We keep getting asked by tank and culvert cleaning firms for something that spares them sending people into the water. I want a remote-controlled tracked dredger that crawls along the bottom, loosens silt and pumps it ashore, plus a shore station that powers it and carries it between jobs. The operator stays on the bank and has to see what the machine is doing. We'd build about 40 outfits a year.

The machine itself can't weigh over 350 kg and has to go level on a crane through a 0.9 by 1.7 m hatch. It should clean a strip at least 600 mm wide, travel at 12 m/min, and work 8 m deep at the end of a 30 m run, counting the drop. Its front end needs to reach 30 mm below the tracks and lift 100 mm clear. Stones up to 15 mm go through the pump; bigger ones stay out. I'd like 40 m3/h of slurry through 40 m of hose to a lorry 5 m above the water, and 3 bar against a closed valve. If it dies out there, we must get it back without anyone going in.

The whole outfit, machine on board, goes on a small flatbed in one crane lift: 1.6 m wide, 1.7 m long, 1.65 m high and 1,400 kg at most. Sites give us a 400 V three-phase 63 A socket, but often off a generator, so stay within 24 kW. They also have clean water at 6 bar, 25 L/min on a G1/2 hose, if you want it, and 3 inch discharge hose with DN80 cam couplings. It lives outdoors and comes back covered in grit.

---

**What stays ashore**

The 350 kg limit decides the power system. A 22 kW motor weighs about 197 kg, so it can't ride on the crawler. It stays in the station and drives a tandem gear pump, and the crawler runs on oil. This also keeps 400 V out of the water, where only 24 V goes. Electric track drives would need sealed reducers of about 60 : 1 from 1,500 rpm; an orbital motor turns the sprocket directly and can stall against a relief valve.

The slurry pump does go on the crawler. A suction pump ashore, standing level with the lorry, has at most 7 m or so to spend, and 5 m of bank plus 4 m of hose friction already exceeds it.

With the valves ashore, two tracks, auger, lift and pump would need ten hoses. I put a valve manifold on the crawler, so the umbilical carries two pressure hoses, one return, a six-core cable and an aramid braid in 56 mm. At 38 and 30 L/min the 40 m of hose costs about 0.6 and 1.2 MPa going out and 0.6 coming back. With filter and cooler the return stands at about 1 MPa. That leaves about 14 MPa of 16 on the worse line, where the motors need 10 to 12.

**Stacking the station**

Crawler, reel and motor side by side take 788 + 752 + 350 = 1,890 mm, over the 1,600 allowed. So the crawler parks in a bay under the reel, with tank and motor beside it. The frame is 1,400 x 1,300 x 1,400 in welded 50 x 50 x 3 tube. The crawler's head stands 198 mm out in front; I accept that rather than a longer, heavier frame.

One layer of 40 m on a 245 mm drum would need 42 turns, or 2.4 m of width. Three layers of 12 turns hold 45 m. A self-reversing screw of lead 19 turns the reel through a 15 : 45 chain, so the guide rollers move 57 mm per turn, just over the umbilical's 56. A drum at the rear of the bay leads the umbilical down to the crawler.

**Tracks**

Each 200 cm3 motor gets 5 L/min: 25 rpm, and with ten teeth at 60 mm pitch, 15 m/min. Its 325 N m at a 95.5 mm pitch radius gives 3.4 kN a side. The crawler weighs about 3 kN dry, so the tracks slip before the motors stall. The sprocket sits straight on the 32 mm motor shaft; ties before and behind the motors hold the side plates against the overhung pull. Rollers and idlers run on sealed stainless bearings behind cassette seals, because grit is the normal condition. A spring-loaded idler gives 12 mm of recoil.

**Getting silt to the pump**

The scoop is 700 mm wide inside. A 160 mm auger with opposite-handed flights feeds the middle, where a grate has 15 mm slots. Two hands of 145 mm pitch at 140 rpm sweep 45 m3/h; a third full, that is 15 m3/h of settled silt. The site's water feeds three nozzles on a bar over the scoop's mouth.

An auger motor outside the right cheek would make the head about 915 mm wide, too much for the hatch. I stand it inboard, above the auger, and drive by a 10B-1 chain in a cast case. At the peak 200 N m the chain pulls 200 / 0.0382 = 5.2 kN, a quarter of its breaking load. The M10 cross bolt in the 30 mm stub sees 200 / 0.03 = 6.7 kN on 58 mm2, or 115 MPa.

The impeller is 172 mm across and turns at 2,600 rpm: 38 L/min through 14 cm3, less leakage. Tip speed is 23.4 m/s, so u²/g is 56 m and shut-off head should be near 0.55 of that, 31 m. The volute wall stands 19 mm off the impeller and the vanes are about 19 apart, so a 15 mm stone that passes the grate passes the pump. The impeller is 42CrMo4 hardened to 50 HRC over a 450 HB wear plate. An oil room between face seal and lip seal shows a leak before it reaches the bearings.

Two 32/16 cylinders lift the head about 25 mm pins. Their lever is shortest, 242 mm, at full dip: 2 x 8.4 kN x 0.242 = 4.1 kN m at 14 MPa. Head, pump and 25 kg of silt need about 105 x 9.81 x 0.36 = 370 N m. The surplus is for breaking the lip out, and the crawler tips before it is used up.

**Making forty**

At 40 a year I avoid press tools for the body. Chassis plates and shelves are laser-cut S235 and S355, welded; the scoop and its arms are 304, laser-cut and rolled where needed. Frame tubes are sawn and drilled in jigs, and the sheets screw into threads in the tube wall. Volute, pump neck, impeller, chain case, track sprockets and idlers are sand-cast with draft, because their shapes would waste too much bar or plate. The slurry pump's shaft, the auger's stubs and their housings are turned. Motors, oil pump, cylinders, valves, tracks, rotary union, level-wind screw, bearings and switchgear are bought.

**Hoses, building and service**

The slurry hose bows sideways between head and outlet to take up the lift, so the outlet is turned 30 degrees into the bow. The pump motor's hoses run free outside the right cylinder. The umbilical's braid ends in an anchor, so its coupler takes no pull.

The chassis is welded first, its pivot holes reamed before the track beams cover them; then come tracks, valve box, the head with its pump already on it, and the hoses. In the station, tank and power pack go in, and the reel is lowered from above. The roof beam is screwed on so that the reel can come out again. Auger bearings come out through the cheeks, and the tank has a clean-out cover.

**Check against the brief**

- Outfit size: met, 1,409 wide, 1,503 long with the head outside, 1,458 high over the eyes.
- Outfit mass: 1,180 kg estimated; to be weighed. If two opposite eyes carry it on slings at 45 degrees, each is pulled sideways with 4.0 kN, 26 mm above its pad: 4,000 x 26 / 817 = 127 MPa in bending. The pull along the plate adds 24 and the lift 11, so 162 MPa, under half of yield. To be load-tested.
- Crawler mass: about 300 kg estimated; to be weighed.
- Hatch: size met, 788 x 1,479 with the umbilical round its shoe and the site's discharge hose off. Whether it hangs level from its two sling holes is to be tested.
- Strip: met, 700 mm.
- Speed: 15 m/min by calculation; to be tested in silt.
- Run: length met. 37 m is on the drum when parked; with two turns left on, 35 m pays out. Whether the tracks can drag the hoses that far through silt is to be tested.
- Depth: to be tested. At 8 m the valve box lid sees about 0.31 x 0.08 x 338² / 6.35² = 70 MPa and its thinner back wall 0.47 x 0.08 x 220² / 4.76² = 80, each about a third of yield, and the box is leak-tested at 1.5 bar against 0.8 outside.
- Front end: met, the lip 48 below the tracks and the scoop 144 above the ground.
- 15 mm stones: the pump's gaps pass them, but bigger ones don't all stay out: the slots are about 90 mm long, so long thin stones can slip through endways, and flat ones too. Cross bars must shorten the slots before release. Some stones may jam in the 8 mm between auger and shell; to be tested.
- 3 bar and 40 m3/h: to be tested. 3 bar takes 30.6 m of head, very near the estimated 31; if it falls short, impeller and volute must grow.
- Power: too close to call when running. 68 L/min at 16 MPa is 18.1 kW, 20.6 at the shaft, about 23 from the socket with controls. The contactor starts the motor direct, with perhaps 7 x 42 = 290 A for a moment. That is 200 kVA, too much for a 24 kW generator, so starting misses. Before release, a frequency converter behind the contactor must run the motor up; its 3% loss makes the 23 kW about 23.7, and it needs a larger cabinet, cooled for that 0.7 kW, and a matching earth-leakage breaker. Starting from a generator is then to be tested, and the draw at full load measured.
- Site connections: met, with a 63 A inlet, a G1/2 water socket and a DN80 cam coupling.
- Seeing the work: missed in stirred-up silt, and only partly met in clear water. The camera sees the head from behind and the bed from about 0.5 m ahead; lip and auger are hidden under the hood, and there is no sonar. Before release, a scanning sonar beside the camera must show head and bed through stirred-up silt, and a tilt sensor on the head the lip's depth; whether the six cores can serve both is to be worked out, and steering by them in murky water is to be tested.
- Recovery: missed, as the reel alone can't be relied on for it. The reel pulls 350 / 0.15 = 2.3 kN far out but only 1.4 kN on the third layer, and a dry crawler with locked tracks may need 1.8. It has tow eyes for a rope, which must be tied on before the dive. Before release, the outfit must get that rope and a hand winch, whose pull and anchorage are to be worked out for a crawler stuck in silt; hauling out a dead one is then to be tested.
- Outdoors and grit: not shown. The structural steel is painted or stainless, the chains are only blackened, and the cabinet is IP54; how long paint, seals and chains last is to be tested.
- Forty a year: the processes suit it; not costed.

The model doesn't yet have the frequency converter with its larger, cooled cabinet and matching breaker, the sonar, the tilt sensor, the grate's cross bars, the recovery rope or the hand winch.

Two other weak spots stay open. The 40 L tank turns over in under a minute, so the 10 kW cooler must carry the heat: 20.6 kW at the shaft less about 10.5 of rated work leaves 10.1, so a bigger one must go in. And the 16 mm transport pins have 5 mm of play all round in their 26 mm eyes, which thicker pins must take up.

design.py (build123d, millimetres) builds the pieces and their assembly, and ends with product, the parts list, where each made piece names the folder of its shop programs. Its other words: bodies: what moves as one, the first standing still; joins: how the copies of a body hold; joints: a tree, each at 0 in the pose drawn; after: joints that move first; holds_by: the pair that keeps a setting, or hand, or load; lifts_off: kept on by its weight, or free to be pulled out; stops: copies that meet at the end of a range; loops: pins that close a linkage; couples: gears, screws, belts and cables; springs: their two ends; cables: drawn only; order: each copy with the way it comes from, and how far; show: about six seconds of the product at work; comes_out: pulls right out; yearly: how many are made in a year; spec: the ratings, loads, sizes and flows of such a product; drives: what moves each axis; tools: tool points with their payload; unit: two parts of one bought reducer or screw. Part 1 of 6:

FILE: design.py
"""Remote underwater tracked dredging vehicle, parked in the bay of its shore station."""

import math
from functools import cache

from build123d import *


# Stock sheet and plate
SKIN, SHEET, FLOOR_T, THIN, PLATE, THICK, HEAVY = 1.9, 3.04, 3.42, 4.76, 6.35, 7.94, 9.53
GASKET, GASKET_GAP, FOAM, FOAM_GAP = 2, 1.7, 6, 4
CORD_D, GROOVE_DEEP, GROOVE_WIDE = 2, 1.5, 2.75  # O-rings in a face, squeezed 25%
WASHER, THICK_WASHER = 2.5, 4
EDGE_BREAK = 0.3  # on cut edges that a hand meets
PITCH = {3: 0.5, 4: 0.7, 5: 0.8, 6: 1, 8: 1.25, 10: 1.5, 12: 1.75, 16: 2, 24: 1.5}
CLEAR = {3: 3.4, 4: 4.5, 5: 5.5, 6: 6.6, 8: 9, 10: 11, 12: 13.5, 16: 17.5}
PORT_D, PORT_PITCH, PORT_DEPTH, PORT_STUB = 20.96, 1.814, 16, 14  # ISO 228 G1/2
RETURN_PORT, SUCTION_THREAD = 26.44, 41.91  # ISO 228 G3/4 and G1 1/4
PIPE_D, PIPE_CORE, PIPE_PITCH, PIPE_BORE = 75.18, 72.2, 2.309, 64  # ISO 228 G2 1/2

# Station: the origin is its near bottom corner
WIDTH, DEPTH, HEIGHT = 1400, 1300, 1400
TUBE, TUBE_WALL, TUBE_R = 50, 3, 4
HALF = TUBE / 2
RAIL_TOP = 820
RAIL_Z = RAIL_TOP - HALF
BAY_POST_X, LONG_BEAM_X = -1193, -1068
SHELF_BEAM_Y, REAR_SHELF_Y, UPPER_RAIL_TOP = 875, 1090, 1020
FLOOR_Z, SHELF_Z, REAR_SHELF_Z = TUBE + FLOOR_T, RAIL_TOP + PLATE, UPPER_RAIL_TOP + PLATE
SHEET_EDGE, SEAM, SEAM_SCREW = 8, 2, 12
VENT, VENT_PITCH, VENT_COUNT, VENT_Z = (100, 40), (196, 119), (7, 5), 1105
END_PANEL_EDGE, END_PANEL_TOP = 22, 1396
PLACARD, PLACARD_AT = (470, 490, 3), (-1135, 1128)
SIDE_SLOT, SIDE_SLOT_R, SIDE_SLOT_AT, TRIM = (88, 350), 26, (507, 985), 7
BACKING_PITCH, BACKING_AT = (110, 234), (220, 1109)
EYE_R, EYE_HOLE, EYE_RISE, EYE_IN = 27, 26, 31, 40
GAUGE_WINDOW, GAUGE_Z = (200, 100), 1020
TANK_X, TANK_Y, TANK_TOP, TANK_FOOT = (-1380, -1170), (60, 460), 578, 30
PROBE_AT, BREATHER_AT, RETURN_AT = (-1215, 238), (-1215, 365), (-1215, 425)
MOTOR_X, MOTOR_Y, MOUNT_HIGH = -1060, 650, 40
MOTOR_HIGH, MOTOR_LONG, MOTOR_FEET, MOTOR_FOOT_Y, MOTOR_FLANGE, MOTOR_PCD = 180, 623, (279, 279), 121, 350, 300  # IEC 180L B35
MOTOR_Z = FLOOR_Z + HEAVY + MOUNT_HIGH + MOTOR_HIGH
FEET_Y = [MOTOR_Y + MOTOR_FOOT_Y + k * MOTOR_FEET[1] for k in (0, 1)]
BEARERS_Y = [110, 440, *FEET_Y]
BELL_LONG, MOTOR_SHAFT_LONG, JAW_HUB, JAW_GAP = 204, 110, 50, 26  # jaw coupling size 42
SUCTION_Y, SUCTION_Z, SUCTION_BORE, SUCTION_HOSE, PUMP_INLET = 110, MOTOR_Z - 140, 38, 48, 56
TAIL_ROOT, TAIL_TIP, BARB, CLAMP_BACK = 28, 72, 1, 29  # the suction hose's tails, from the axes of their elbows
REEL_Y, REEL_Z, REEL_D, DRUM_D, REEL_SHAFT = 385, 1065, 650, 245, 35
UMBILICAL_D, DRIVE_HOSE, FEED_HOSE, RETURN_HOSE = 56, 24, 20, 28  # hoses SAE 100R16 of bore 16, 12.7 and 19, whose least bends are R 100, 90 and 120
FAIRLEAD_Y, FAIRLEAD_D, FAIRLEAD_RIM, FAIRLEAD_AXLE, FAIRLEAD_FLATS = 1060, 250, 300, 40, 30  # over the parked crawler's tail
REEL_FLANGES_X, REEL_CHAIN_X, REEL_SLOPE = (-907, -160), -125, -20
REEL_LEGS_X, REEL_LEG_WIDE = (LONG_BEAM_X - TUBE, -TUBE - HALF), 100
WIND_D, WIND_LEAD, LAYER_TURNS, TOP_TURNS = 40, 19, 12, 7  # the level wind's screw; turns in a layer, and in the third when the crawler is parked
WIND_ROD, WIND_ROD_Y, WIND_TILT, WIND_TOP = 30, 85, 25, 65
WIND_ROLLER, WIND_ROLLER_LONG, WIND_ROLLER_Y, WIND_GAP = 40, 170, -55, 60
WIND_JOURNAL, WIND_BEARING_BOLTS, WIND_BEARING_FOOT, WIND_BEARING_HIGH = 30, 116.5, 13, 41  # oval flange bearing, size 206
PILLOW_HIGH, PILLOW_BOLTS = 47.6, 127  # UCP207
REEL_LEG_LONG = REEL_Z - PILLOW_HIGH - HEAVY - (RAIL_TOP - TUBE)
CABINET, CABINET_AT, CABINET_WALL = (200, 500, 480), (-1362, 710), 1.5  # set back, so that buttons and inlet stay within the frame
GUIDE_BAR, GUIDE_LONG, GUIDE_Y, GUIDE_PLAY, GUIDE_LEAD, GUIDE_FLARE, GUIDE_BEND = (8, 40), 940, 80, 2, 225, 15, 36
VALVES_AT, COOLER_AT, FILTER_AT = (-1260, 290), (-360, 1165), (-990, 1185)

# Crawler: x from its middle plane, z from the underside of its tracks
CRAWLER_X = -525
TRACK_X, TRACK_WIDE, TRACK_PITCH, TRACK_LINKS = 250, 150, 60, 37
SPROCKET_TEETH, WHEEL_R, CARCASS, TREAD, LUG, COG = 10, 88, 16, 10, 14, 7
AXLE_Z = WHEEL_R + CARCASS + TREAD
IDLER_Y = 225
SPROCKET_Y = IDLER_Y + (TRACK_LINKS - SPROCKET_TEETH) * TRACK_PITCH / 2
ROLLER_D, ROLLERS_Y, AXLE_D = 80, (555, 715, 875), 17
ROLLER_Z = AXLE_Z - WHEEL_R + ROLLER_D / 2
BEAM_GAP, BEAM_Z, BEAM_END = 80, (52, 170), 915
FORK_WIDE, FORK_HIGH, FORK_BACK, RECOIL, RETRACT = 79.2, 60, 105, 12, 30
SPRING_WALL_Y, SPRING_D, SPRING_WIRE, SPRING_COILS, SPRING_FREE, SPRING_LONG = 495, 56, 10, 5, 111, 100  # 209 N/mm, 2.3 kN as fitted
CROSS, CROSS_Y, CROSS_Z = 50, (600, 780), 135
KEEL_X, DECK_Z, DECK_X, DECK_Y = 94, 250, 290, (262, 1150)
DECK_TOP = DECK_Z + PLATE
BOX_X, BOX_Y, BOX_TOP, BOX_RIM = 180, (362, 700), 476, 18
LID_Z = BOX_TOP + THICK + GASKET_GAP
MANIFOLD_X, MANIFOLD_Y, MANIFOLD_Z = 174, (300, BOX_Y[0] - GASKET_GAP), (266, 470)
BOARD, BOARD_Y, BOARD_HOLES, STANDOFF = (160, 100, 1.6), 610, (150, 90), 15
LAMP_X, LAMP_Z, LAMP_D, LAMP_Y = 190, 487, 78, MANIFOLD_Y[0] - THIN
MAST_X, CAMERA_AT, CAMERA_TILT = 160, (355, 660), 40  # the tilt is below level
WING_ROOT, WING_Z, GUSSET_HIGH = 202, 392, (25, 70)
BELL_R, BELL_FLARE, SHOE_ARC, SHOE_WIDE, BRIDGE_Z = 150, 28, (31, 112), 130, (374, 480)
COUPLER_Y, UMBILICAL_Z, ANCHOR_Y, THROAT_AT, BULKHEAD_Y, OUTLET_Z = 850, 315, 952, 1075, 1100, 480
OUTLET_YAW = 30  # the outlet coupling is turned into the slurry hose's bow
TAIL_X, TOW, SLING, SLING_HOLE = 154, (1185, 301), (450, 458), 26  # the sling holes lie over the crawler's centre of mass
LOCK_PIN, LOCK_THREAD, LOCK_STROKE, LOCK_LONG = 16, 24, 20, 48
HOOP_X, HOOP_Y, HOOP_SPAN, HOOP_TOP, HOOP_D, HOOP_WALL, HOOP_R = 265, 1005, 250, 560, 25, 2.5, 60
PIVOT, PIVOT_D, LIFT_RANGE = (260, 150), 25, (-5, 20)
CYLINDER_X, ROD_EYE, BARREL_EYE, PIN_D, EYE_BUSH = 260, (15, 290), (300, 470), 16, 18

# Head
SCOOP_X, SCOOP_R, FLOOR_SLOPE, FLOOR_LONG, HOOD_LONG = 350, 88, 20, 120, 60
AUGER = (-100, 118)
AUGER_D, AUGER_TUBE, AUGER_WALL, AUGER_END = 160, 48, 10, 315
FLIGHT_PITCH, FLIGHT_START, FLIGHT_ARC, FLIGHT_GAP, FLIGHT_COUNT, FLIGHT_PHASE = 145, 308, 157.5, 0.45, 4, 75
SEAT_Z = AUGER[1] + SCOOP_R + THIN
ARM_X, THROAT_Y, THROAT_Z = 72, 70, 70
GRATE_SLOT, GRATE_PITCH, GRATE_COUNT, GRATE_ARC = 15, 20, 7, (-22, 36)
HOUSING_D, HOUSING_LONG, HOUSING_PCD, STUB_D = 92, 28, 76, 30
BEARING_D, BEARING_WIDE, BEARING_PASS, AUGER_SEAL_D, AUGER_SEAL_Z = 62, 16, 62.5, 47, (20.5, 26.5)  # 6206 and a 30 x 47 x 6 seal; the bearing goes in through the cheek
CIRCLIP_D, CIRCLIP_GROOVE, CIRCLIP_THICK, CIRCLIP_LAND = 65, 2.15, 2, 2  # DIN 472 62 x 2; the cheek backs the groove's land
BEARING_Z = CIRCLIP_LAND + CIRCLIP_GROOVE
CHAIN_PITCH, CHAIN_ROLLER, CHAIN_TEETH, REEL_TEETH = 15.875, 10.16, 15, 45  # ISO 606 10B-1
CASE_LEAN, CASE_R, CASE_DEEP, CASE_WALL, CASE_RIM, CASE_BOLT_R = 5, 57, 58, 4.5, 69, 63
ORBIT_PILOT, ORBIT_BOLTS, ORBIT_BODY, ORBIT_FLANGE = 82.55, 106.4, 80, 13  # SAE A two-bolt flange
BAR_AT, BAR_D, BAR_WALL, BAR_END, BAR_CLAMP_X, NOZZLE_X = (-178, 247), 25, 6, 356, 275, 310

# Pump: z from its foot
PUMP_Y, PUMP_Z = 15, SEAT_Z + HEAVY
VOLUTE_R, VOLUTE_MID, VOLUTE_TOP, VOLUTE_WALL, VOLUTE_FLOOR = 108, 52, 102, 8, 18
SCROLL_R, THROAT_D, RISER_R, RISER_ANGLE, RISER_D, RISER_BEND, RISER_TOP = 112, 80, 158, -154, 88, 58, 158
TONGUE_R, TONGUE_Z = 105, (24, 77)  # the wall stands 19 off the impeller, so that all that the grate admits passes the tongue
RISER_SPIGOT, RISER_SPIGOT_LONG, RISER_GROOVE = 82, 25, 78  # the lathe can't swing the volute to thread its outlet, so the socket is keyed into a groove
LOCK_GROOVE, SEAL_GROOVE, RISER_CORD = (6, 12), (17, 20.4), 2.5
CHAMBER_D, INLET_D, NECK_PCD, FOOT_PCD = 176, 80, 196, 190
NECK_AF, NECK_FLANGE, NECK_TOP, NECK_SPIGOT_Z, NECK_BOLTS = 86, 10, 180, 90, 49.5
NECK_Z = VOLUTE_TOP + GASKET_GAP
SEAL_PLATE_Z, OIL_ROOM_D, OIL_ROOM_Z, LIP_SEAL_Z = 84, 140, (97, 104), 106
IMPELLER_D, VANES, VANE_Z, SHROUD_Z, IMPELLER_TOP, HUB_Z = 172, 5, 25, 62, 70, 40
PUMP_SHAFT, THRUST_Z, RADIAL_Z = 25, 114, 154.5
GEAR_MOTOR = (70, 88)
SOCKET_LONG, NIPPLE_SEEN, ELBOW_LEG, TAIL_LONG, TAIL_END = 53, 54, 53, 68, 112

X, Y, Z = Vector(1, 0, 0), Vector(0, 1, 0), Vector(0, 0, 1)
SIDES = (1, -1)
CUT = Mode.SUBTRACT
UP = (Align.CENTER, Align.CENTER, Align.MIN)


def polar(r, degrees, about=(0, 0)):
    return (about[0] + r * math.cos(math.radians(degrees)), about[1] + r * math.sin(math.radians(degrees)))


def circle_of(pcd, count, first=0, about=(0, 0)):
    return [polar(pcd / 2, first + k * 360 / count, about) for k in range(count)]


def spread(first, last, count):
    return [first + (last - first) * k / (count - 1) for k in range(count)]


def corners(long, wide, about=(0, 0)):
    return [(about[0] + a * long / 2, about[1] + b * wide / 2) for a in SIDES for b in SIDES]


def rim_of(us, vs):
    """The points of a grid that lie on its rim."""
    return [(u, v) for u in us for v in vs if u in (us[0], us[-1]) or v in (vs[0], vs[-1])]


def at(origin, z=Z, x=None):
    """A place: the piece's origin, and where its own z and x point."""
    return Location(Plane(origin, x_dir=x if x is not None else (Y if abs(Vector(z).X) > 0.9 else X), z_dir=z))


def chain_run(first, second, links):
    """A roller chain on two sprockets, the first at the origin and the second on +x: their distance, the rollers, and the angle of one roller on each."""
    r1, r2 = (CHAIN_PITCH / 2 / math.sin(math.pi / n) for n in (first, second))
    span = (links - (first + second) / 2) / 2 * CHAIN_PITCH
    for _ in range(6):
        slant = math.degrees(math.atan2(r1 - r2, span))
        wraps = (first * (180 + 2 * slant) / 360, second * (180 - 2 * slant) / 360)
        span = (links - sum(wraps)) / 2 * CHAIN_PITCH
    apart, free, rollers = math.hypot(span, r1 - r2), span / CHAIN_PITCH, []
    for k in range(links):
        if k <= wraps[0]:
            rollers.append(polar(r1, 90 - slant + k * 360 / first))
        elif k <= wraps[0] + free:
            rollers.append(polar((k - wraps[0]) * CHAIN_PITCH, slant, polar(r1, slant - 90)))
        elif k <= sum(wraps) + free:
            rollers.append(polar(r2, slant - 90 + (k - wraps[0] - free) * 360 / second, (apart, 0)))
        else:
            rollers.append(polar((links - k) * CHAIN_PITCH, -slant, polar(r1, 90 - slant)))
    return dict(apart=apart, rollers=rollers, radii=(r1, r2), phases=(90 - slant, slant - 90 - (wraps[0] + free) * 360 / second))


AUGER_CHAIN, REEL_CHAIN = chain_run(CHAIN_TEETH, CHAIN_TEETH, 40), chain_run(REEL_TEETH, CHAIN_TEETH, 88)
CASE_ANGLE = 90 - CASE_LEAN
AUGER_MOTOR = polar(AUGER_CHAIN["apart"], CASE_ANGLE, AUGER)
REEL_MOTOR = polar(REEL_CHAIN["apart"], REEL_SLOPE, (REEL_Y, REEL_Z))
SHOULDER, TOOTH, HUB_LONG = 22, 9, 30
CHAIN_MOTOR_LONG, TRAVEL_MOTOR_LONG, REEL_MOTOR_LONG = 186, 160, 140
TAKE_UP = (-1, 5)  # how far the sprockets of each chain can be moved apart
CHAIN_PLANE = SHOULDER + TOOTH / 2
RISER = polar(RISER_R, RISER_ANGLE)


# ---------------------------------------------------------------- features

def rod(d, start, end, mode=Mode.ADD):
    """A round feature between two points, or between two heights on the z axis."""
    start, end = (Vector(p) if isinstance(p, (tuple, Vector)) else Vector(0, 0, p) for p in (start, end))
    add(Solid.make_cylinder(d / 2, (end - start).length, Plane(start, z_dir=end - start)), mode=mode)


def block(xs, ys, zs, mode=Mode.ADD):
    add(Solid.make_box(xs[1] - xs[0], ys[1] - ys[0], zs[1] - zs[0], Plane((xs[0], ys[0], zs[0]))), mode=mode)


def prism(af, sides, z0, z1, mode=Mode.ADD, turn=0):
    with BuildSketch(Plane.XY.offset(z0)) as outline:
        RegularPolygon(af / 2, sides, major_radius=False, rotation=turn)
    extrude(outline.sketch, z1 - z0, mode=mode)


def bores(d, places, depth):
    """Holes that go in against each place's z."""
    add([place * Solid.make_cylinder(d / 2, depth + 0.5, Plane((0, 0, -depth))) for place in places], mode=CUT)


def tapped(d, places, depth):
    """Blind tapped holes, drilled three pitches deeper than the thread."""
    core, floor = round(d - PITCH[d] + 0.001, 1) / 2, depth + 3 * PITCH[d]
    half = Face(Wire.make_polygon([(0, 0, 0.5), (d / 2, 0, 0.5), (d / 2, 0, -depth), (core, 0, -depth), (core, 0, -floor), (0, 0, -floor - 0.6 * core)]))
    add([place * Solid.revolve(half, 360, Axis.Z) for place in places], mode=CUT)


def holes(d, points):
    """Round holes in the sketch at hand."""
    with Locations(*points):
        Circle(d / 2, mode=CUT)


def slots(d, points, angle=0):
    """Holes in the sketch at hand that are drawn out by the chain's take-up, toward an angle."""
    with Locations(*[polar(sum(TAKE_UP) / 2, angle, p) for p in points]):
        SlotCenterToCenter(TAKE_UP[1] - TAKE_UP[0], d, angle, mode=CUT)


def outline(*points):
    """A polygon in the sketch at hand; a third number rounds that corner."""
    face = Face(Wire.make_polygon([p[:2] for p in points]))
    face = face if face.normal_at().Z > 0 else Face(Wire.make_polygon([p[:2] for p in points[::-1]]))
    for p in points:
        if len(p) > 2:
            face = face.fillet_2d(p[2], [face.vertices().sort_by_distance(p[:2])[0]])
    add(face)


def between(us, vs, r=0):
    outline(*[(u, v, r) if r else (u, v) for u, v in ((us[0], vs[0]), (us[1], vs[0]), (us[1], vs[1]), (us[0], vs[1]))])


def plate(flat, thickness):
    with BuildPart() as piece:
        extrude(flat.sketch, thickness)
    return piece.part


def turn(outside, inside=(), edge=0.5):
    """Revolves steps (d, from, to) about z, with every outer corner chamfered for a lead-in."""
    way = [(d / 2, z) for d, *ends in outside for z in ends]
    way += [(d / 2, z) for d, *ends in inside for z in ends][::-1] or [(0, way[-1][1]), (0, way[0][1])]
    for k, (a, b) in enumerate(zip(way, way[1:])):
        if a[1] == b[1] and 0 < abs(a[0] - b[0]) < 0.4:  # a slight step is a taper 1 long
            way[k + (b[0] < a[0])] = (min(a[0], b[0]), a[1] + math.copysign(1, a[0] - b[0]))
    points = []
    for a, b, c in zip([way[-1], *way], way, [*way[1:], way[0]]):
        come, go = Vector(b) - Vector(a), Vector(c) - Vector(b)
        size = min(edge, 0.4 * come.length, 0.4 * go.length)
        points += [Vector(b) - come.normalized() * size, Vector(b) + go.normalized() * size] if b[0] and size > 0.2 and come.normalized().cross(go.normalized()).Z > 0.9 else [Vector(b)]
    spin([(p.X, p.Y) for p in points])


def spin(points, mode=Mode.ADD):
    """Revolves an outline of (radius, height) about z."""
    with BuildSketch(Plane.XZ) as half:
        outline(*points)
    revolve(half.sketch, Axis.Z, mode=mode)


def folded(points, thickness, radius):
    """The section of a bent sheet whose middle plane passes through the points."""
    with BuildSketch() as section:
        with BuildLine():
            FilletPolyline(*points, radius=radius + thickness / 2)
            offset(amount=thickness / 2, side=Side.BOTH)
        make_face()
        for end, before in ((points[0], points[1]), (points[-1], points[-2])):
            with Locations(Location(end, math.degrees(math.atan2(end[1] - before[1], end[0] - before[0])))):
                Rectangle(thickness, 1.2 * thickness, align=(Align.MIN, Align.CENTER), mode=CUT)
    return section.sketch


def channel(half, tips, back):
    """The corners of a U that is open along y."""
    return [(-half, tips), (-half, back), (half, back), (half, tips)]


def ring(outer, inner, long):
    with BuildPart() as piece:
        turn([(outer, 0, long)], [(inner, 0, long)], 0.3)
    return piece.part


# ---------------------------------------------------------------- standard parts

HEADS = {"ISO4762": {3: (5.5, 3, 2.5), 5: (8.5, 5, 4), 6: (10, 6, 5), 8: (13, 8, 6), 10: (16, 10, 8), 12: (18, 12, 10)},
         "ISO4017": {6: (10, 4), 8: (13, 5.3), 10: (16, 6.4), 12: (18, 7.5), 16: (24, 10)},
         "nut": {4: (7, 3.2), 6: (10, 5.2), 8: (13, 6.8), 10: (16, 8.4), 12: (18, 10.8), 16: (24, 14.8)}}


def hexagon(af, z0, z1):
    prism(af, 6, z0, z1)
    r, bevel = af / math.sqrt(3) + 0.01, 0.06 * af
    spin([(0, -200), (af / 2, -200), (af / 2, z0), (r, z0 + bevel), (r, z1 - bevel), (af / 2 - 0.01, z1), (0, z1)], Mode.INTERSECT)


@cache
def make_screw(name):
    kind, size = name.split()
    d, long = (int(v) for v in size[1:].split("x"))
    with BuildPart() as screw:
        if kind == "ISO4017":
            hexagon(HEADS[kind][d][0], 0, HEADS[kind][d][1])
        elif kind == "ISO4762":
            head, high, key = HEADS[kind][d]
            spin([(0, 0), (head / 2, 0), (head / 2, 0.9 * high), (head / 2 - 0.08 * high, high), (0, high)])
            prism(key, 6, 0.45 * high, high, CUT)
        elif kind == "ISO7380":
            spin([(0, 0), (0.95 * d, 0), (0.95 * d, 0.08 * d), (0.72 * d, 0.38 * d, 0.8 * d), (0.38 * d, 0.55 * d), (0, 0.55 * d)])
            prism(0.6 * d, 6, 0.2 * d, d, CUT)
        elif kind == "ISO10642":
            spin([(0, 0), (0, -0.62 * d), (d / 2, -0.62 * d), (1.12 * d, 0)])
        spin([(0, 0), (0, -long), (d / 2 - 0.6, -long), (d / 2, 0.6 - long), (d / 2, 0)])
        if kind in ("ISO10642", "ISO4026"):
            prism(d / 2 + (kind == "ISO10642"), 6, -0.45 * d, 0, CUT)
    return screw.part


@cache
def make_nut(d, high=None, locking=False):
    af, full = HEADS["nut"][d]
    top = full + max(0.3 * d, 1.8)
    with BuildPart() as nut:
        hexagon(af, 0, high or full)
        if locking:
            spin([(0, full), (0.47 * af, full), (0.4 * af, top), (0, top)])
        rod(d, -1, 2 * full, CUT)
    return nut.part


@cache
def make_key(wide, high, long):
    """DIN 6885 A parallel key, lying along x."""
    with BuildSketch() as flat:
        SlotOverall(long, wide)
    return plate(flat, high)


@cache
def make_clip(groove, outer, thick):
    with BuildSketch() as flat:
        Circle(outer / 2)
        Circle(groove / 2, mode=CUT)
        Rectangle(outer, 0.7 * groove, align=(Align.MIN, Align.CENTER), mode=CUT)
    return plate(flat, thick)


@cache
def make_ring(outer, inner, long):
    """A bearing ring, a shaft seal or a washer."""
    return ring(outer, inner, long)


@cache
def make_o_ring(bore, cord):
    with BuildPart() as seal:
        Torus((bore + cord) / 2, cord / 2)
    return seal.part


@cache
def make_gland(d):
    with BuildPart() as gland:
        hexagon(d + 3, 0, 3.5)
        spin([(0, -8), (d / 2, -8), (d / 2, 5.5), (d / 2 + 2.4, 5.5), (d / 2 + 2.4, 0.75 * d + 7), (d / 2, 0.75 * d + 13), (0, 0.75 * d + 13)])
        rod(d - 5, -9, 40, CUT)
    return gland.part


ELBOW_OUT, STRAIGHT_OUT, BANJO_OUT = at((58, 0, 48), X), at((0, 0, 66)), at((42, 0, 9), X)
HOSE_ENDS = {PORT_D: (27, 24, 24, 18, 11), RETURN_PORT: (32, 30, 32, 23, 16)}  # stud and nut over flats; ferrule, bend and bore across


@cache
def make_hose_end(port):
    """Straight hose end with swivel nut and swaged ferrule."""
    stud_af, nut_af, ferrule, _, bore = HOSE_ENDS[port]
    with BuildPart() as fitting:
        hexagon(stud_af, 0, 12)
        prism(nut_af, 6, 14, 28)
        spin([(0, -PORT_STUB), (port / 2, -PORT_STUB), (port / 2, 30), (ferrule / 2, 31), (ferrule / 2, 66), (0, 66)])
        rod(bore, -20, 70, CUT)
    return fitting.part


@cache
def make_hose_elbow(port):
    """90 degree hose end with swivel nut and swaged ferrule."""
    stud_af, nut_af, ferrule, bend, bore = HOSE_ENDS[port]
    with BuildPart() as fitting:
        hexagon(stud_af, 0, 12)
        prism(nut_af, 6, 14, 28)
        rod(port, -PORT_STUB, 14)
        rod(ferrule, (20, 0, 48), (58, 0, 48))
        with BuildLine() as way:
            FilletPolyline((0, 0, -PORT_STUB), (0, 0, 48), (58, 0, 48), radius=17)
        for d, mode in ((bend, Mode.ADD), (bore, CUT)):
            with BuildSketch(Plane.XY.offset(-PORT_STUB)):
                Circle(d / 2)
            sweep(path=way.line, mode=mode)
    return fitting.part


def hose_tail(bore, root, tip, place):
    """A tail with three barbs for a hose of that bore, along a place's z."""
    r = bore / 2
    barbs = [p for z in spread(tip - 36, tip - 12, 3) for p in ((r - 0.5, z), (r + BARB, z), (r + BARB, z + 2))]
    with BuildPart(mode=Mode.PRIVATE) as tail:
        spin([(0, root), (r - 0.5, root), *barbs, (r - 1, tip), (0, tip)])
    add(place * tail.part)


@cache
def make_hose_clamp(hose, bore):
    """A band clamp with its bolt on top, over two barbs of a tail."""
    with BuildPart() as clamp:  # the hose's wall under the band is drawn as part of it
        rod(hose + 2.4, -10, 10)
        rod(12, (-18, hose / 2 + 6, 0), (18, hose / 2 + 6, 0))
        rod(bore + 2 * BARB, -11, 11, CUT)
    return clamp.part


@cache
def make_banjo():
    with BuildPart() as fitting:
        hexagon(19, 18, 24)
        turn([(12, -8, 0), (28, 0, 18)], edge=2)
        rod(14, (8, 0, 9), (42, 0, 9))
    return fitting.part


def orbit_ports(long):
    return [at((ORBIT_BODY / 2, -16, 52 - long), X), at((ORBIT_BODY / 2, 16, 20 - long), X)]


@cache
def make_orbital_motor(long, shaft):
    """SAE A two-bolt flange at z = 0, ports toward +x."""
    with BuildPart() as motor:
        with BuildSketch():
            SlotOverall(ORBIT_BOLTS + 24, 26)
            Circle(46)
            make_hull()
            holes(13.5 if shaft > 30 else 11, circle_of(ORBIT_BOLTS, 2))
        extrude(amount=-ORBIT_FLANGE)
        rod(ORBIT_PILOT - 0.05, 0, 6)
        rod(74, 6 - long, 0)
        for top, bottom in ((-36, -66), (-67, 67 - long), (66 - long, 6 - long)):
            with BuildSketch(Plane.XY.offset(bottom)):
                RectangleRounded(ORBIT_BODY, ORBIT_BODY, 10)
            extrude(amount=top - bottom)
        with BuildSketch(Plane.XY.offset(6 - long)), Locations(*corners(60, 60)):
            RegularPolygon(7, 6, major_radius=False)
        extrude(amount=-8)
        rod(shaft + 6.2, -60, 7, CUT)
        bores(PORT_D, orbit_ports(long), PORT_DEPTH)
    return motor.part


@cache
def make_orbital_shaft(shaft, hub, shoulder=SHOULDER):
    """Output shaft with its DIN 6885 key toward +x and an M8 end hole."""
    wide, end = (10 if shaft > 30 else 8), shoulder + hub - 1
    with BuildPart() as output:
        turn([(shaft + 6, -59.9, shoulder), (shaft, shoulder, end)])
        block((0, shaft / 2 + 3), (-wide / 2, wide / 2), (shoulder + 2, end - 2))
        rod(8, end - 22, end, CUT)
    return output.part


def sprocket_teeth(teeth, first):
    """ISO 606 teeth in the sketch at hand, with a gap at the first angle."""
    pitch_r, seat = CHAIN_PITCH / 2 / math.sin(math.pi / teeth), CHAIN_ROLLER / 2 + 0.15
    with BuildSketch() as gap:
        with BuildLine():
            ends = [polar(seat, s * 120, (pitch_r, 0)) for s in SIDES]
            ThreePointArc(ends[0], (pitch_r - seat, 0), ends[1])
            Polyline(ends[0], polar(10, 30, ends[0]), polar(10, -30, ends[1]), ends[1])
        make_face()
    Circle(pitch_r + 1.8)
    with PolarLocations(0, teeth, first):
        add(gap.sketch, mode=CUT)


@cache
def make_chain_sprocket():
    with BuildPart() as sprocket:
        with BuildSketch():
            sprocket_teeth(CHAIN_TEETH, 0)
        extrude(amount=TOOTH)
        rod(52, 0, HUB_LONG)
        rod(25, -1, HUB_LONG, CUT)
        block((0, 15.8), (-4, 4), (0, HUB_LONG), CUT)
    return sprocket.part


def chain(run):
    """Rollers between two rows of side plates, about z = 0."""
    rollers = run["rollers"]  # the plates are drawn as two bands, with no connecting link
    with BuildPart() as links:
        for side in SIDES:
            with BuildSketch(Plane.XY.offset(side * 6.7)):
                add(Face(Wire.make_polygon(rollers).offset_2d(6.5, Kind.INTERSECTION), [Wire.make_polygon(rollers).offset_2d(-6.5, Kind.INTERSECTION)]))
            extrude(amount=1.7, both=True)
        add([Solid.make_cylinder(CHAIN_ROLLER / 2, 18.6, Plane((*p, -9.3))) for p in rollers])
    return links.part


def make_auger_chain():
    return chain(AUGER_CHAIN)


def make_reel_chain():
    return chain(REEL_CHAIN)


# ---------------------------------------------------------------- station: frame and sheets

RIGHT, LEFT, FRONT, REAR, TOP = -HALF, HALF - WIDTH, HALF, DEPTH - HALF, HEIGHT - HALF
MID_X, MID_Y = -WIDTH / 2, DEPTH / 2
ROWS = spread(HALF, TOP, 6)
SIDE_SCREWS = [rim_of(spread(FRONT + 4, MID_Y - SEAM_SCREW, 4), ROWS), rim_of(spread(MID_Y + SEAM_SCREW, REAR - 4, 4), ROWS)]
REAR_SCREWS = [rim_of(spread(MID_X + SEAM_SCREW, RIGHT - 4, 3), ROWS[::2] + [TOP]), rim_of(spread(LEFT + 4, MID_X - SEAM_SCREW, 3), ROWS[::2] + [TOP])]
LEFT_SCREWS = rim_of(spread(FRONT + 4, MID_Y - SEAM_SCREW, 3), spread(RAIL_Z, TOP, 3))
ROOF_SCREWS = [(x, y) for x in (LEFT, RIGHT) for y in (90, 330, 570)] + [(x, y) for x in spread(-1150, -250, 3) for y in (FRONT, MID_Y - SEAM_SCREW)]
END_SCREWS = [(x, TOP + 9) for x in spread(LEFT + 9, RIGHT - 9, 8)] + [(RIGHT - 9, VENT_Z), *[(x, RAIL_TOP + 16) for x in (RIGHT - 9, LONG_BEAM_X, LEFT + 9)]]
ROOF_PLACES = [Pos(0, 0, HEIGHT), Pos(-WIDTH, DEPTH, HEIGHT) * Rot(0, 0, 180)]
SHEET_SCREWS = ([at((SKIN, y, z), X) for y, z in SIDE_SCREWS[0] + SIDE_SCREWS[1]] + [at((x, DEPTH + SKIN, z), Y) for x, z in REAR_SCREWS[0] + REAR_SCREWS[1]]
                + [at((-WIDTH - SKIN, y, z), -X) for y, z in LEFT_SCREWS] + [at((x, -SKIN, z), -Y) for x, z in END_SCREWS]
                + [place * Pos(x, y, SKIN) for place in ROOF_PLACES for x, y in ROOF_SCREWS])
CLEATS, CLEAT_HOLES = [at((MID_X - s * (WIDTH / 2 - TUBE), MID_Y, HEIGHT - TUBE), -Z, X * s) for s in SIDES], [(22, 0), (44, 0)]
POST, INSIDE_X, INSIDE_Y = HEIGHT - 2 * TUBE, WIDTH - 2 * TUBE, DEPTH - 2 * TUBE

# Each tube: its length, whether its ends are mitred (the long side toward its own +x), and where its copies start
TUBES = {
    "Front sill": (WIDTH, True, [at((-WIDTH, FRONT, HALF), X, -Y)]),
    "Rear sill": (WIDTH, True, [at((-WIDTH, REAR, HALF), X, Y)]),
    "Right sill": (DEPTH, True, [at((RIGHT, 0, HALF), Y, X)]),
    "Left sill": (DEPTH, True, [at((LEFT, 0, HALF), Y, -X)]),
    "Floor bearer": (INSIDE_X, False, [at((TUBE - WIDTH, y, HALF), X) for y in BEARERS_Y]),
    "Front right post": (POST, False, [at((RIGHT, FRONT, TUBE))]),
    "Front left post": (POST, False, [at((LEFT, FRONT, TUBE))]),
    "Rear right post": (POST, False, [at((RIGHT, REAR, TUBE))]),
    "Rear left post": (POST, False, [at((LEFT, REAR, TUBE))]),
    "Right post": (POST, False, [at((RIGHT, MID_Y, TUBE))]),
    "Left post": (POST, False, [at((LEFT, MID_Y, TUBE))]),
    "Rear post": (POST, False, [at((MID_X, REAR, TUBE))]),
    "Bay post": (RAIL_TOP - 2 * TUBE, False, [at((BAY_POST_X, FRONT, TUBE))]),
    "Short beam": (LONG_BEAM_X + HALF + WIDTH - TUBE, False, [at((TUBE - WIDTH, FRONT, RAIL_Z), X)]),
    "Side rail": (MID_Y - HALF - TUBE, False, [at((x, y, RAIL_Z), Y) for x, y in ((RIGHT, TUBE), (RIGHT, MID_Y + HALF), (LEFT, MID_Y + HALF))]),
    "Left rail": (MID_Y - HALF - TUBE, False, [at((LEFT, TUBE, RAIL_Z), Y)]),
    "Rear rail": (WIDTH / 2 - HALF - TUBE, False, [at((x, REAR, z), X) for z in (RAIL_Z, UPPER_RAIL_TOP - HALF) for x in (TUBE - WIDTH, MID_X + HALF)]),
    "Long beam": (INSIDE_Y, False, [at((LONG_BEAM_X, TUBE, RAIL_Z), Y)]),
    "Shelf beam": (-LONG_BEAM_X - HALF - TUBE, False, [at((LONG_BEAM_X + HALF, SHELF_BEAM_Y, RAIL_Z), X)]),
    "Upright": (HEIGHT - TUBE - RAIL_TOP, False, [at((LONG_BEAM_X, FRONT, RAIL_TOP))]),
    "Front head": (WIDTH, True, [at((-WIDTH, FRONT, TOP), X, -Y)]),
    "Rear head": (WIDTH, True, [at((-WIDTH, REAR, TOP), X, Y)]),
    "Right head": (DEPTH, True, [at((RIGHT, 0, TOP), Y, X)]),
    "Left head": (DEPTH, True, [at((LEFT, 0, TOP), Y, -X)]),
    "Roof beam": (INSIDE_X - 2, False, [at((TUBE - WIDTH + 1, MID_Y, TOP), X)]),
}
VENT_HOLE = 4


def tube_holes(name):
    """The M5 holes that the screws of sheets and cleats ask of a tube, in its own frame."""
    long, _, places = TUBES[name]
    seats = [places[0].inverse() * screw * Pos(0, 0, -SKIN) for screw in SHEET_SCREWS] + [places[0].inverse() * cleat * Pos(p) for cleat in CLEATS for p in CLEAT_HOLES]
    return [s for s in seats if abs(max(abs(s.position.X), abs(s.position.Y)) - HALF) < 0.01 and 0 < s.position.Z < long]


def tube_vent(name):
    """A vent for the welder's heat, on a side that faces inward or down."""
    long, _, places = TUBES[name]
    middle = (places[0] * Pos(0, 0, long / 2)).position
    inward = Vector(MID_X, MID_Y, 0) - middle + Vector(1, 1, 0)
    way = max((X, -X, Y, -Y), key=lambda v: (Location((0, 0, 0), places[0].orientation) * Pos(v)).position.dot(inward))
    return at(way * HALF + Z * (long / 2 + 60), way)


def box_tube(wide, high, long):
    with BuildSketch() as section:
        RectangleRounded(wide, high, TUBE_R)
        RectangleRounded(wide - 2 * TUBE_WALL, high - 2 * TUBE_WALL, TUBE_R - TUBE_WALL, mode=CUT)
    extrude(section.sketch, long)


def frame_tube(name):
    long, mitred, _ = TUBES[name]
    with BuildPart() as tube:
        box_tube(TUBE, TUBE, long)
        if mitred:
            split(bisect_by=Plane((0, 0, HALF), z_dir=(1, 0, 1)))
            split(bisect_by=Plane((0, 0, long - HALF), z_dir=(1, 0, -1)))
        if tube_holes(name):
            bores(5, tube_holes(name), TUBE_WALL + 1)
        bores(VENT_HOLE, [tube_vent(name)], TUBE_WALL + 1)
    return tube.part


def make_front_sill():
    return frame_tube("Front sill")


def make_rear_sill():
    return frame_tube("Rear sill")


def make_right_sill():
    return frame_tube("Right sill")


def make_left_sill():
    return frame_tube("Left sill")


def make_floor_bearer():
    return frame_tube("Floor bearer")


def make_front_right_post():
    return frame_tube("Front right post")


def make_front_left_post():
    return frame_tube("Front left post")


def make_rear_right_post():
    return frame_tube("Rear right post")


def make_rear_left_post():
    return frame_tube("Rear left post")


def make_right_post():
    return frame_tube("Right post")


def make_left_post():
    return frame_tube("Left post")


def make_rear_post():
    return frame_tube("Rear post")


def make_bay_post():
    return frame_tube("Bay post")


def make_short_beam():
    return frame_tube("Short beam")


def make_side_rail():
    return frame_tube("Side rail")


def make_left_rail():
    return frame_tube("Left rail")


def make_rear_rail():
    return frame_tube("Rear rail")


def make_long_beam():
    return frame_tube("Long beam")


def make_shelf_beam():
    return frame_tube("Shelf beam")


def make_upright():
    return frame_tube("Upright")


def make_front_head():
    return frame_tube("Front head")


def make_rear_head():
    return frame_tube("Rear head")


def make_right_head():
    return frame_tube("Right head")


def make_left_head():
    return frame_tube("Left head")


def make_roof_beam():
    return frame_tube("Roof beam")


def make_beam_cleat():
    """The roof beam is screwed to two of these, so that the reel can be lifted in and out."""
    with BuildSketch() as flat:
        outline((0, -20), (56, -20, 5), (56, 20, 5), (0, 20))
        holes(CLEAR[6], CLEAT_HOLES)
    return plate(flat, THIN)


def make_lifting_eye():
    with BuildSketch() as flat:
        outline((-EYE_R, THIN), (EYE_R, THIN), (EYE_R, EYE_RISE), (-EYE_R, EYE_RISE))
        with Locations((0, EYE_RISE)):
            Circle(EYE_R)
        with Locations((0, THIN)):
            Rectangle(2 * EYE_R, 10, align=(Align.CENTER, Align.MAX), mode=CUT)
        holes(EYE_HOLE, [(0, EYE_RISE)])
    return plate(flat, HEAVY)


def make_eye_pad():
    """Leads the sling's pull from the eye to the webs of the tube."""
    with BuildSketch() as flat:
        RectangleRounded(2 * (EYE_R + 7), TUBE - 2 * TUBE_R, 3)
    return plate(flat, THIN)


def make_front_side_sheet():
    with BuildSketch() as flat:
        between((SHEET_EDGE, MID_Y - SEAM / 2), (SHEET_EDGE, HEIGHT - SHEET_EDGE), 2)
        holes(CLEAR[6], SIDE_SCREWS[0])
        holes(CLEAR[5], corners(*BACKING_PITCH, BACKING_AT))
        with Locations(SIDE_SLOT_AT):
            RectangleRounded(*SIDE_SLOT, SIDE_SLOT_R, mode=CUT)
    return plate(flat, SKIN)


def make_sheet_backing():
    """It stiffens the front side sheet beside the slot."""
    with BuildSketch() as flat:
        RectangleRounded(BACKING_PITCH[0] + 30, BACKING_PITCH[1] + 30, 5)
        holes(5, corners(*BACKING_PITCH))
    return plate(flat, THIN)


def make_rear_side_sheet():
    with BuildSketch() as flat:
        between((MID_Y + SEAM / 2, DEPTH - SHEET_EDGE), (SHEET_EDGE, HEIGHT - SHEET_EDGE), 2)
        holes(CLEAR[6], SIDE_SCREWS[1])
    return plate(flat, SKIN)


def make_slot_trim():
    with BuildPart() as trim:
        for reach, low, high, mode in ((TRIM, -1.5, SKIN + 1.5, Mode.ADD), (TRIM + 1, 0, SKIN, CUT)):
            inner = -2 if mode == Mode.ADD else 0
            with BuildSketch(Plane.XY.offset(low)):
                RectangleRounded(SIDE_SLOT[0] + 2 * reach, SIDE_SLOT[1] + 2 * reach, SIDE_SLOT_R + reach)
                RectangleRounded(SIDE_SLOT[0] + 2 * inner, SIDE_SLOT[1] + 2 * inner, SIDE_SLOT_R + inner, mode=CUT)
            extrude(amount=high - low, mode=mode)
        with Locations((0, RAIL_TOP + 1 - SIDE_SLOT_AT[1], 0)):
            Box(200, 60, 4, align=(Align.CENTER, Align.MAX, Align.MAX), mode=CUT)
    return trim.part


def make_end_panel():
    with BuildSketch() as flat:
        between((END_PANEL_EDGE - WIDTH, -END_PANEL_EDGE), (RAIL_TOP, END_PANEL_TOP), 2)
        holes(CLEAR[6], END_SCREWS)
        with Locations((MID_X, VENT_Z)), GridLocations(*VENT_PITCH, *VENT_COUNT):
            SlotOverall(*VENT, mode=CUT)
    return plate(flat, SKIN)


def make_placard():
    with BuildSketch() as flat:
        RectangleRounded(*PLACARD[:2], 2)
    return plate(flat, PLACARD[2])


def make_roof_sheet():
    near, far, notch = -SHEET_EDGE, SHEET_EDGE - WIDTH, EYE_IN + EYE_R + 12
    with BuildSketch() as flat:
        outline((-notch, SHEET_EDGE, 2), (-notch, TUBE - 1, 4), (near, TUBE - 1, 2), (near, MID_Y - SEAM / 2, 2), (far, MID_Y - SEAM / 2, 2),
                (far, TUBE - 1, 2), (notch - WIDTH, TUBE - 1, 4), (notch - WIDTH, SHEET_EDGE, 2))
        holes(CLEAR[6], ROOF_SCREWS)
    return plate(flat, SKIN)


def rear_sheet(xs, screws, vents, hatch, hatch_wide):
    with BuildSketch() as flat:
        between(xs, (SHEET_EDGE, HEIGHT - SHEET_EDGE), 2)
        holes(CLEAR[6], screws)
        with Locations(vents), GridLocations(VENT[0] + 25, VENT[1] + 15, 4, 6):
            SlotOverall(*VENT, mode=CUT)
        with Locations(hatch):
            RectangleRounded(hatch_wide, 160, 40, mode=CUT)
    return plate(flat, SKIN)


def make_cooler_sheet():
    """A hand reaches the crawler's lock pins through its hatch."""
    return rear_sheet((MID_X + SEAM / 2, -SHEET_EDGE), REAR_SCREWS[0], (COOLER_AT[0], REAR_SHELF_Z + 165), (CRAWLER_X, FLOOR_Z + TOW[1] - 30), 280)


def make_motor_sheet():
    """The site's plug reaches the mains inlet through its hatch."""
    return rear_sheet((SHEET_EDGE - WIDTH, MID_X - SEAM / 2), REAR_SCREWS[1], (MOTOR_X, MOTOR_Z), (CABINET_AT[0] + INLET_AT[0], SHELF_Z + INLET_AT[1]), 140)


def make_gauge_sheet():
    with BuildSketch() as flat:
        between((SHEET_EDGE, MID_Y - SEAM / 2), (RAIL_TOP - TUBE + SHEET_EDGE, HEIGHT - SHEET_EDGE), 2)
        holes(CLEAR[6], LEFT_SCREWS)
        with Locations((VALVES_AT[1], GAUGE_Z)):
            RectangleRounded(*GAUGE_WINDOW, 20, mode=CUT)
    return plate(flat, SKIN)


TANK_BOLTS = [(TANK_X[1] + TANK_FOOT / 2, y) for y in (170, 330)] + [(x, TANK_Y[1] + TANK_FOOT / 2 + 3) for x in (-1320, -1220)]
VALVE_BOLTS, COOLER_BOLTS, FILTER_BOLTS = corners(130, 190), corners(560, 90), corners(130, 76)
CABINET_BOLTS = corners(120, 420, (CABINET[0] / 2, CABINET[1] / 2))


def moved(points, by):
    return [(u + by[0], v + by[1]) for u, v in points]


def make_floor():
    right, left, notch = -15, 15 - WIDTH, TUBE + 6
    with BuildSketch() as flat:
        outline((left, notch, 3), (right, notch, 3), (right, MID_Y - HALF - 6), (-notch, MID_Y - HALF - 6, 4), (-notch, MID_Y + HALF + 6, 4), (right, MID_Y + HALF + 6),
                (right, DEPTH - notch, 3), (left, DEPTH - notch, 3), (left, MID_Y + HALF + 6), (notch - WIDTH, MID_Y + HALF + 6, 4), (notch - WIDTH, MID_Y - HALF - 6, 4), (left, MID_Y - HALF - 6))
        holes(CLEAR[8], TANK_BOLTS)
    return plate(flat, FLOOR_T)


GUIDE_WAY = [(-GUIDE_LEAD * math.tan(math.radians(GUIDE_FLARE)), 0), (0, GUIDE_LEAD), (0, GUIDE_LONG)]


def make_track_guide():
    """A bar on edge inside each track; the pair gathers a crawler that comes 60 aside."""
    with BuildPart() as guide:
        extrude(folded(GUIDE_WAY, GUIDE_BAR[0], GUIDE_BEND), GUIDE_BAR[1] / 2, both=True)
    return guide.part


def make_bay_stop():
    """Drawn from the floor up. It meets the crawler's rear tie, and carries the plunger that locks the tow eye for transport."""
    toe, face, sill, (y, z) = BEARERS_Y[-1] - 20, SPROCKET_Y + TIE_Y + HEAVY, DEPTH - TUBE + TUBE_R, TOW
    with BuildSketch() as flat:
        outline((toe, 0), (sill, 0), (sill, -FLOOR_T), (DEPTH - 10, -FLOOR_T), (DEPTH - 10, 20), (y + 27, z + 30, 20), (y - 27, z + 30, 20), (y - 27, 175, 20), (face, AXLE_Z + 21, 4), (face, 35, 10), (toe, 25, 5))
        holes(LOCK_THREAD, [TOW])
    return plate(flat, HEAVY)


def make_lock_body():
    """An indexing plunger that rests in both end positions; its pin comes out toward -z."""
    with BuildPart() as body:
        turn([(LOCK_THREAD, -HEAVY, LOCK_LONG)])
        prism(27, 6, 0, 12)
        rod(LOCK_PIN + 0.1, -HEAVY, 12, CUT)
        rod(LOCK_PIN + 4.2, 12, 18 + LOCK_STROKE, CUT)
        rod(10.1, 12, LOCK_LONG, CUT)
    return body.part


def make_lock_pin():
    with BuildPart() as pin:
        turn([(LOCK_PIN, -HEAVY - LOCK_STROKE, 12), (LOCK_PIN + 4, 12, 18), (10, 18, LOCK_LONG + 1), (33, LOCK_LONG + 1, LOCK_LONG + 21)], edge=1)
    return pin.part


def make_valve_shelf():
    with BuildSketch() as flat:
        left, right, front, rear, notch = LEFT - 10, LONG_BEAM_X + 10, 150, 430, (REEL_LEGS_X[0] - HALF - 10, REEL_Y - REEL_LEG_WIDE / 2 - 10)
        outline((left, front, 3), (right, front, 3), (right, notch[1], 3), (*notch, 6), (notch[0], rear, 3), (left, rear, 3))
        holes(6, moved(VALVE_BOLTS, VALVES_AT))
    return plate(flat, PLATE)


def make_cabinet_shelf():
    with BuildSketch() as flat:
        between((LEFT - 10, LONG_BEAM_X - 8), (CABINET_AT[1] - 10, CABINET_AT[1] + CABINET[1] + 10), 3)
        holes(6, moved(CABINET_BOLTS, CABINET_AT))
        with Locations((CABINET_AT[0] + GLAND_X, CABINET_AT[1] + (GLANDS_Y[0] + GLANDS_Y[-1]) / 2)):
            SlotOverall(GLANDS_Y[-1] - GLANDS_Y[0] + 42, 42, 90, mode=CUT)
    return plate(flat, PLATE)

def make_rear_shelf():
    """It stands over the umbilical's way round the fairlead."""
    left, right, rear, notch = LONG_BEAM_X - 12, -TUBE - 6, REAR - 10, HALF + 6
    with BuildSketch() as flat:
        outline((left, REAR_SHELF_Y, 10), (right, REAR_SHELF_Y, 10), (right, rear, 3), (MID_X + notch, rear), (MID_X + notch, REAR - notch, 4), (MID_X - notch, REAR - notch, 4), (MID_X - notch, rear), (left, rear, 3))
        holes(6, moved(COOLER_BOLTS, COOLER_AT) + moved(FILTER_BOLTS, FILTER_AT))
    return plate(flat, PLATE)


# ---------------------------------------------------------------- station: tank and power pack

TANK_Z = FLOOR_Z + THIN
TANK_HIGH = TANK_TOP - HEAVY - TANK_Z
DRAIN, RETURN_D, RETURN_WALL, RETURN_LONG, WELD_NUT = (sum(TANK_Y) / 2, 20), 34, 3, 450, 10
TANK_BEND, TANK_OUTLET = 4, at((TANK_X[1], SUCTION_Y, SUCTION_Z - TANK_Z), X)
STUB_OUT, STUB_LONG, STUB_THREAD, BAFFLE_Y, BAFFLE_HIGH = 42, 80, 18, 300, 300
CLEANOUT_AT, CLEANOUT_D, COVER_D = (165, 120), 140, 186
COVER_STUDS, COVER_STUD_LONG, COVER_STUD_FOOT = circle_of(165, 8, 22.5), 16, (7.5, 0.8)  # weld studs ISO 13918 PT M6
TANK_WAY = [(x, y) for y, xs in ((TANK_Y[0] + SHEET / 2, (TANK_X[0], TANK_X[1] - SHEET / 2)), (TANK_Y[1] - SHEET / 2, (TANK_X[1] - SHEET / 2, TANK_X[0]))) for x in xs]


def make_tank_base():
    with BuildSketch() as flat:
        between((TANK_X[0] - 5, TANK_X[1] + TANK_FOOT), (TANK_Y[0] - 4, TANK_Y[1] + TANK_FOOT + 3), 4)
        holes(CLEAR[8], TANK_BOLTS)
    return plate(flat, THIN)


def make_tank_shell():
    with BuildPart() as shell:
        extrude(folded(TANK_WAY, SHEET, TANK_BEND), TANK_HIGH, dir=Z)
        ends = shell.edges().filter_by(Axis.Z).group_by(Axis.X)[0].sort_by(Axis.Y)
        chamfer([ends[0], ends[-1]], EDGE_BREAK)
        bores(SUCTION_THREAD + 0.4, [TANK_OUTLET], SHEET + 1)
    return shell.part


def make_tank_side():
    """The cover's studs are welded on its outside, so that no thread passes the wall under the oil."""
    with BuildSketch() as flat:
        between((TANK_Y[0] + SHEET, TANK_Y[1] - SHEET), (0, TANK_HIGH))
        holes(CLEAR[16], [DRAIN])
        holes(CLEANOUT_D, [CLEANOUT_AT])
    return plate(flat, THIN)


def make_tank_baffle():
    """The returning oil has to rise over it, and sheds its air; the clipped corners let the tank drain."""
    left, right = TANK_X[0] + THIN, TANK_X[1] - SHEET
    with BuildSketch() as flat:
        outline((left + 20, 0), (right - 20, 0), (right, 20), (right, BAFFLE_HIGH), (left, BAFFLE_HIGH), (left, 20))
    return plate(flat, SHEET)


def make_tank_cover():
    with BuildSketch() as flat:
        Circle(COVER_D / 2)
        holes(7, COVER_STUDS)
    return plate(flat, THIN)


def make_cover_gasket():
    with BuildSketch() as flat:
        Circle(COVER_D / 2)
        Circle(CLEANOUT_D / 2, mode=CUT)
        holes(COVER_STUD_FOOT[0] + 1, COVER_STUDS)
    return plate(flat, GASKET)


def make_cover_stud():
    foot, high = COVER_STUD_FOOT
    with BuildPart() as weld_stud:
        turn([(foot, 0, high), (6, high, COVER_STUD_LONG)], edge=0.3)
    return weld_stud.part


def make_drain_boss():
    with BuildSketch() as flat:
        Circle(17)
        Circle(8, mode=CUT)
    return plate(flat, HEAVY)


def make_return_pipe():
    """It ends well under the oil, so that no air is beaten in."""
    with BuildPart() as pipe:
        Cylinder(RETURN_D / 2, RETURN_LONG, align=UP)
        Hole(RETURN_D / 2 - RETURN_WALL)
    return pipe.part


def make_weld_nut():
    with BuildPart() as nut:
        hexagon(13, 0, WELD_NUT)
        rod(22.5, 0, 1.5)
        rod(8, -1, WELD_NUT, CUT)
    return nut.part


def make_tank_lid():
    with BuildSketch() as flat:
        between(TANK_X, TANK_Y, TANK_BEND + SHEET)
        holes(16, [PROBE_AT])
        holes(24, [BREATHER_AT])
        holes(RETURN_PORT, [RETURN_AT])
    return plate(flat, HEAVY)


def make_suction_stub():
    return ring(SUCTION_THREAD, SUCTION_BORE - 3, STUB_LONG)


def make_suction_strainer():
    with BuildPart() as strainer:
        hexagon(55, 0, 20)
        turn([(70, 20, 130)], edge=3)
        rod(SUCTION_THREAD, 0, STUB_THREAD, CUT)
        rod(SUCTION_BORE, 0, 125, CUT)
    return strainer.part


COCK_LONG = MOTOR_X - TANK_X[1] - STUB_OUT + STUB_THREAD - 2


def make_suction_cock():
    """An angle ball valve: its socket at z = 0, its tail toward +x and its lever toward +y."""
    with BuildPart() as cock:
        hexagon(50, 0, 20)
        turn([(58, 20, 60), (48, 60, COCK_LONG + 24)], edge=3)
        rod(48, (0, 0, COCK_LONG), (TAIL_ROOT, 0, COCK_LONG))
        hose_tail(SUCTION_BORE, TAIL_ROOT, TAIL_TIP, at((0, 0, COCK_LONG), X))
        rod(14, (0, 0, 40), (0, 44, 40))
        block((-9, 9), (44, 48), (30, 140))
        rod(SUCTION_THREAD, 0, STUB_THREAD, CUT)
        rod(SUCTION_BORE - 6, 0, COCK_LONG + 17, CUT)
        rod(SUCTION_BORE - 7, (0, 0, COCK_LONG), (TAIL_TIP, 0, COCK_LONG), CUT)
    return cock.part


def make_tank_probe():
    with BuildPart() as probe:
        hexagon(32, 0, 7)
        spin([(0, -400), (5, -400), (5, -10), (8, -10), (8, 26), (4.5, 28), (4.5, 58), (0, 58)])
    return probe.part


def make_breather():
    with BuildPart() as cap:
        spin([(0, -12), (12, -12), (12, 0), (15, 0), (15, 10), (18, 10), (18, 48, 10), (0, 48)])
    return cap.part


def make_drain_plug():
    with BuildPart() as plug:
        hexagon(22, 0, 7)
        rod(16, -10, 0)
    return plug.part


def make_motor_bed():
    with BuildSketch() as flat:
        RectangleRounded(MOTOR_FEET[0] + 76, 76, 5)
        holes(12, circle_of(MOTOR_FEET[0], 2))
    return plate(flat, HEAVY)


def make_rubber_mount():
    with BuildPart() as mount:
        spin([(0, -9), (6, -9), (6, 0), (30, 0), (30, 4), (26, MOUNT_HIGH / 2, 40), (30, MOUNT_HIGH - 4), (30, MOUNT_HIGH), (6, MOUNT_HIGH), (6, MOUNT_HIGH + 34), (0, MOUNT_HIGH + 34)])
    return mount.part


MOTOR_BOLTS, PUMP_BOLTS = circle_of(MOTOR_PCD, 4, 45), corners(130, 96)


def make_main_motor():
    """The flange's face at z = 0, the shaft toward +z, the feet toward -y."""
    with BuildPart() as motor:
        spin([(0, -80), (24.1, -80), (24.1, 5), (124.95, 5), (124.95, 0), (MOTOR_FLANGE / 2, 0), (MOTOR_FLANGE / 2, -16), (130, -16), (130, -64), (152, -68), (152, 135 - MOTOR_LONG), (172, 135 - MOTOR_LONG), (172, -MOTOR_LONG, 35), (0, -MOTOR_LONG)])
        with BuildSketch(Plane.XY.offset(-70)):
            with PolarLocations(160, 32, 360 / 64):
                Rectangle(26, 6)
        extrude(amount=205 - MOTOR_LONG)
        for side in SIDES:
            x = side * MOTOR_FEET[0] / 2
            block((x - 36, x + 36), (-MOTOR_HIGH, 18 - MOTOR_HIGH), (175 - MOTOR_LONG, -75))
            block((x - side * 36 - 8, x - side * 36 + 8), (-MOTOR_HIGH, -100), (175 - MOTOR_LONG, -75))
        block((-85, 85), (140, 255), (-260, -90))
        bores(14.5, [at((x, 18 - MOTOR_HIGH, MOTOR_Y - y), Y) for x in (MOTOR_FEET[0] / 2, -MOTOR_FEET[0] / 2) for y in FEET_Y], 19)
        bores(18.5, [Pos(p) for p in MOTOR_BOLTS], 17)
    return motor.part


def make_main_motor_shaft():
    with BuildPart() as shaft:
        turn([(48, -79.9, MOTOR_SHAFT_LONG)], edge=1)
        block((0, 27.5), (-7, 7), (MOTOR_SHAFT_LONG - 65, MOTOR_SHAFT_LONG - 5))
    return shaft.part


def make_bell_housing():
    with BuildPart() as bell:
        spin([(125, 0), (MOTOR_FLANGE / 2, 0), (MOTOR_FLANGE / 2, 16), (130, 16), (98, BELL_LONG), (40, BELL_LONG), (40, BELL_LONG - 18), (92, BELL_LONG - 18), (125, 6)])
        bores(CLEAR[16], [Pos(*p, 16) for p in MOTOR_BOLTS], 17)
        bores(10, [Pos(*p, BELL_LONG) for p in PUMP_BOLTS], 19)
    return bell.part


def make_jaw_coupling():
    """Two hubs with the spider between them; neither shaft enters the spider."""
    spider, far = JAW_HUB + JAW_GAP, 2 * JAW_HUB + JAW_GAP
    with BuildPart() as coupling:
        turn([(90, 0, JAW_HUB), (95, JAW_HUB, spider), (75, spider, far)], [(48, 0, JAW_HUB), (46, JAW_HUB, spider), (22, spider, far)], 1)
        block((0, 27.8), (-7, 7), (0, JAW_HUB), CUT)
        block((0, 13.8), (-3, 3), (spider, far), CUT)
    return coupling.part


PUMP_PORTS, PUMP_ELBOW = [at((0, 58, 60), Y), at((0, 48, 175), Y)], Pos(0, SUCTION_Z - MOTOR_Z, PUMP_INLET)


def make_tandem_pump():
    with BuildPart() as pump:
        for wide, high, z0, z1 in ((156, 120, 0, 16), (100, 116, 16, 130), (84, 96, 130, 225)):
            with BuildSketch(Plane.XY.offset(z0)):
                RectangleRounded(wide, high, 14)
            extrude(amount=z1 - z0)
        rod(79.9, -6, 0)
        rod(22.2, -7, 30, CUT)
        rod(40.2, 15.9, 30, CUT)
        knee = PUMP_ELBOW.position
        rod(46, (0, 0, PUMP_INLET), knee)
        rod(48, knee - Z * 24, knee + Z * TAIL_ROOT)
        hose_tail(SUCTION_BORE, TAIL_ROOT, TAIL_TIP, PUMP_ELBOW)
        rod(SUCTION_BORE - 6, knee - Z * 17, knee + Z * TAIL_TIP, CUT)
        rod(SUCTION_BORE - 7, (0, -30, PUMP_INLET), knee, CUT)
        bores(CLEAR[10], [Pos(*p, 16) for p in PUMP_BOLTS], 17)
        bores(PORT_D, PUMP_PORTS, PORT_DEPTH)
    return pump.part


def make_tandem_pump_shaft():
    with BuildPart() as shaft:
        turn([(22, -61, 16), (40, 16, 29.9)])
        block((0, 13.5), (-3, 3), (-59, -22))
    return shaft.part


VALVE_PORTS = [at((x, 110, z), Y) for x, z in ((0, 40), (36, 40), (0, 78), (36, 78), (-38, 116), (0, 116))]  # from the pumps, to the reel's motor, to the union
VALVE_RETURNS = [at((-38, 110, 40), Y)]
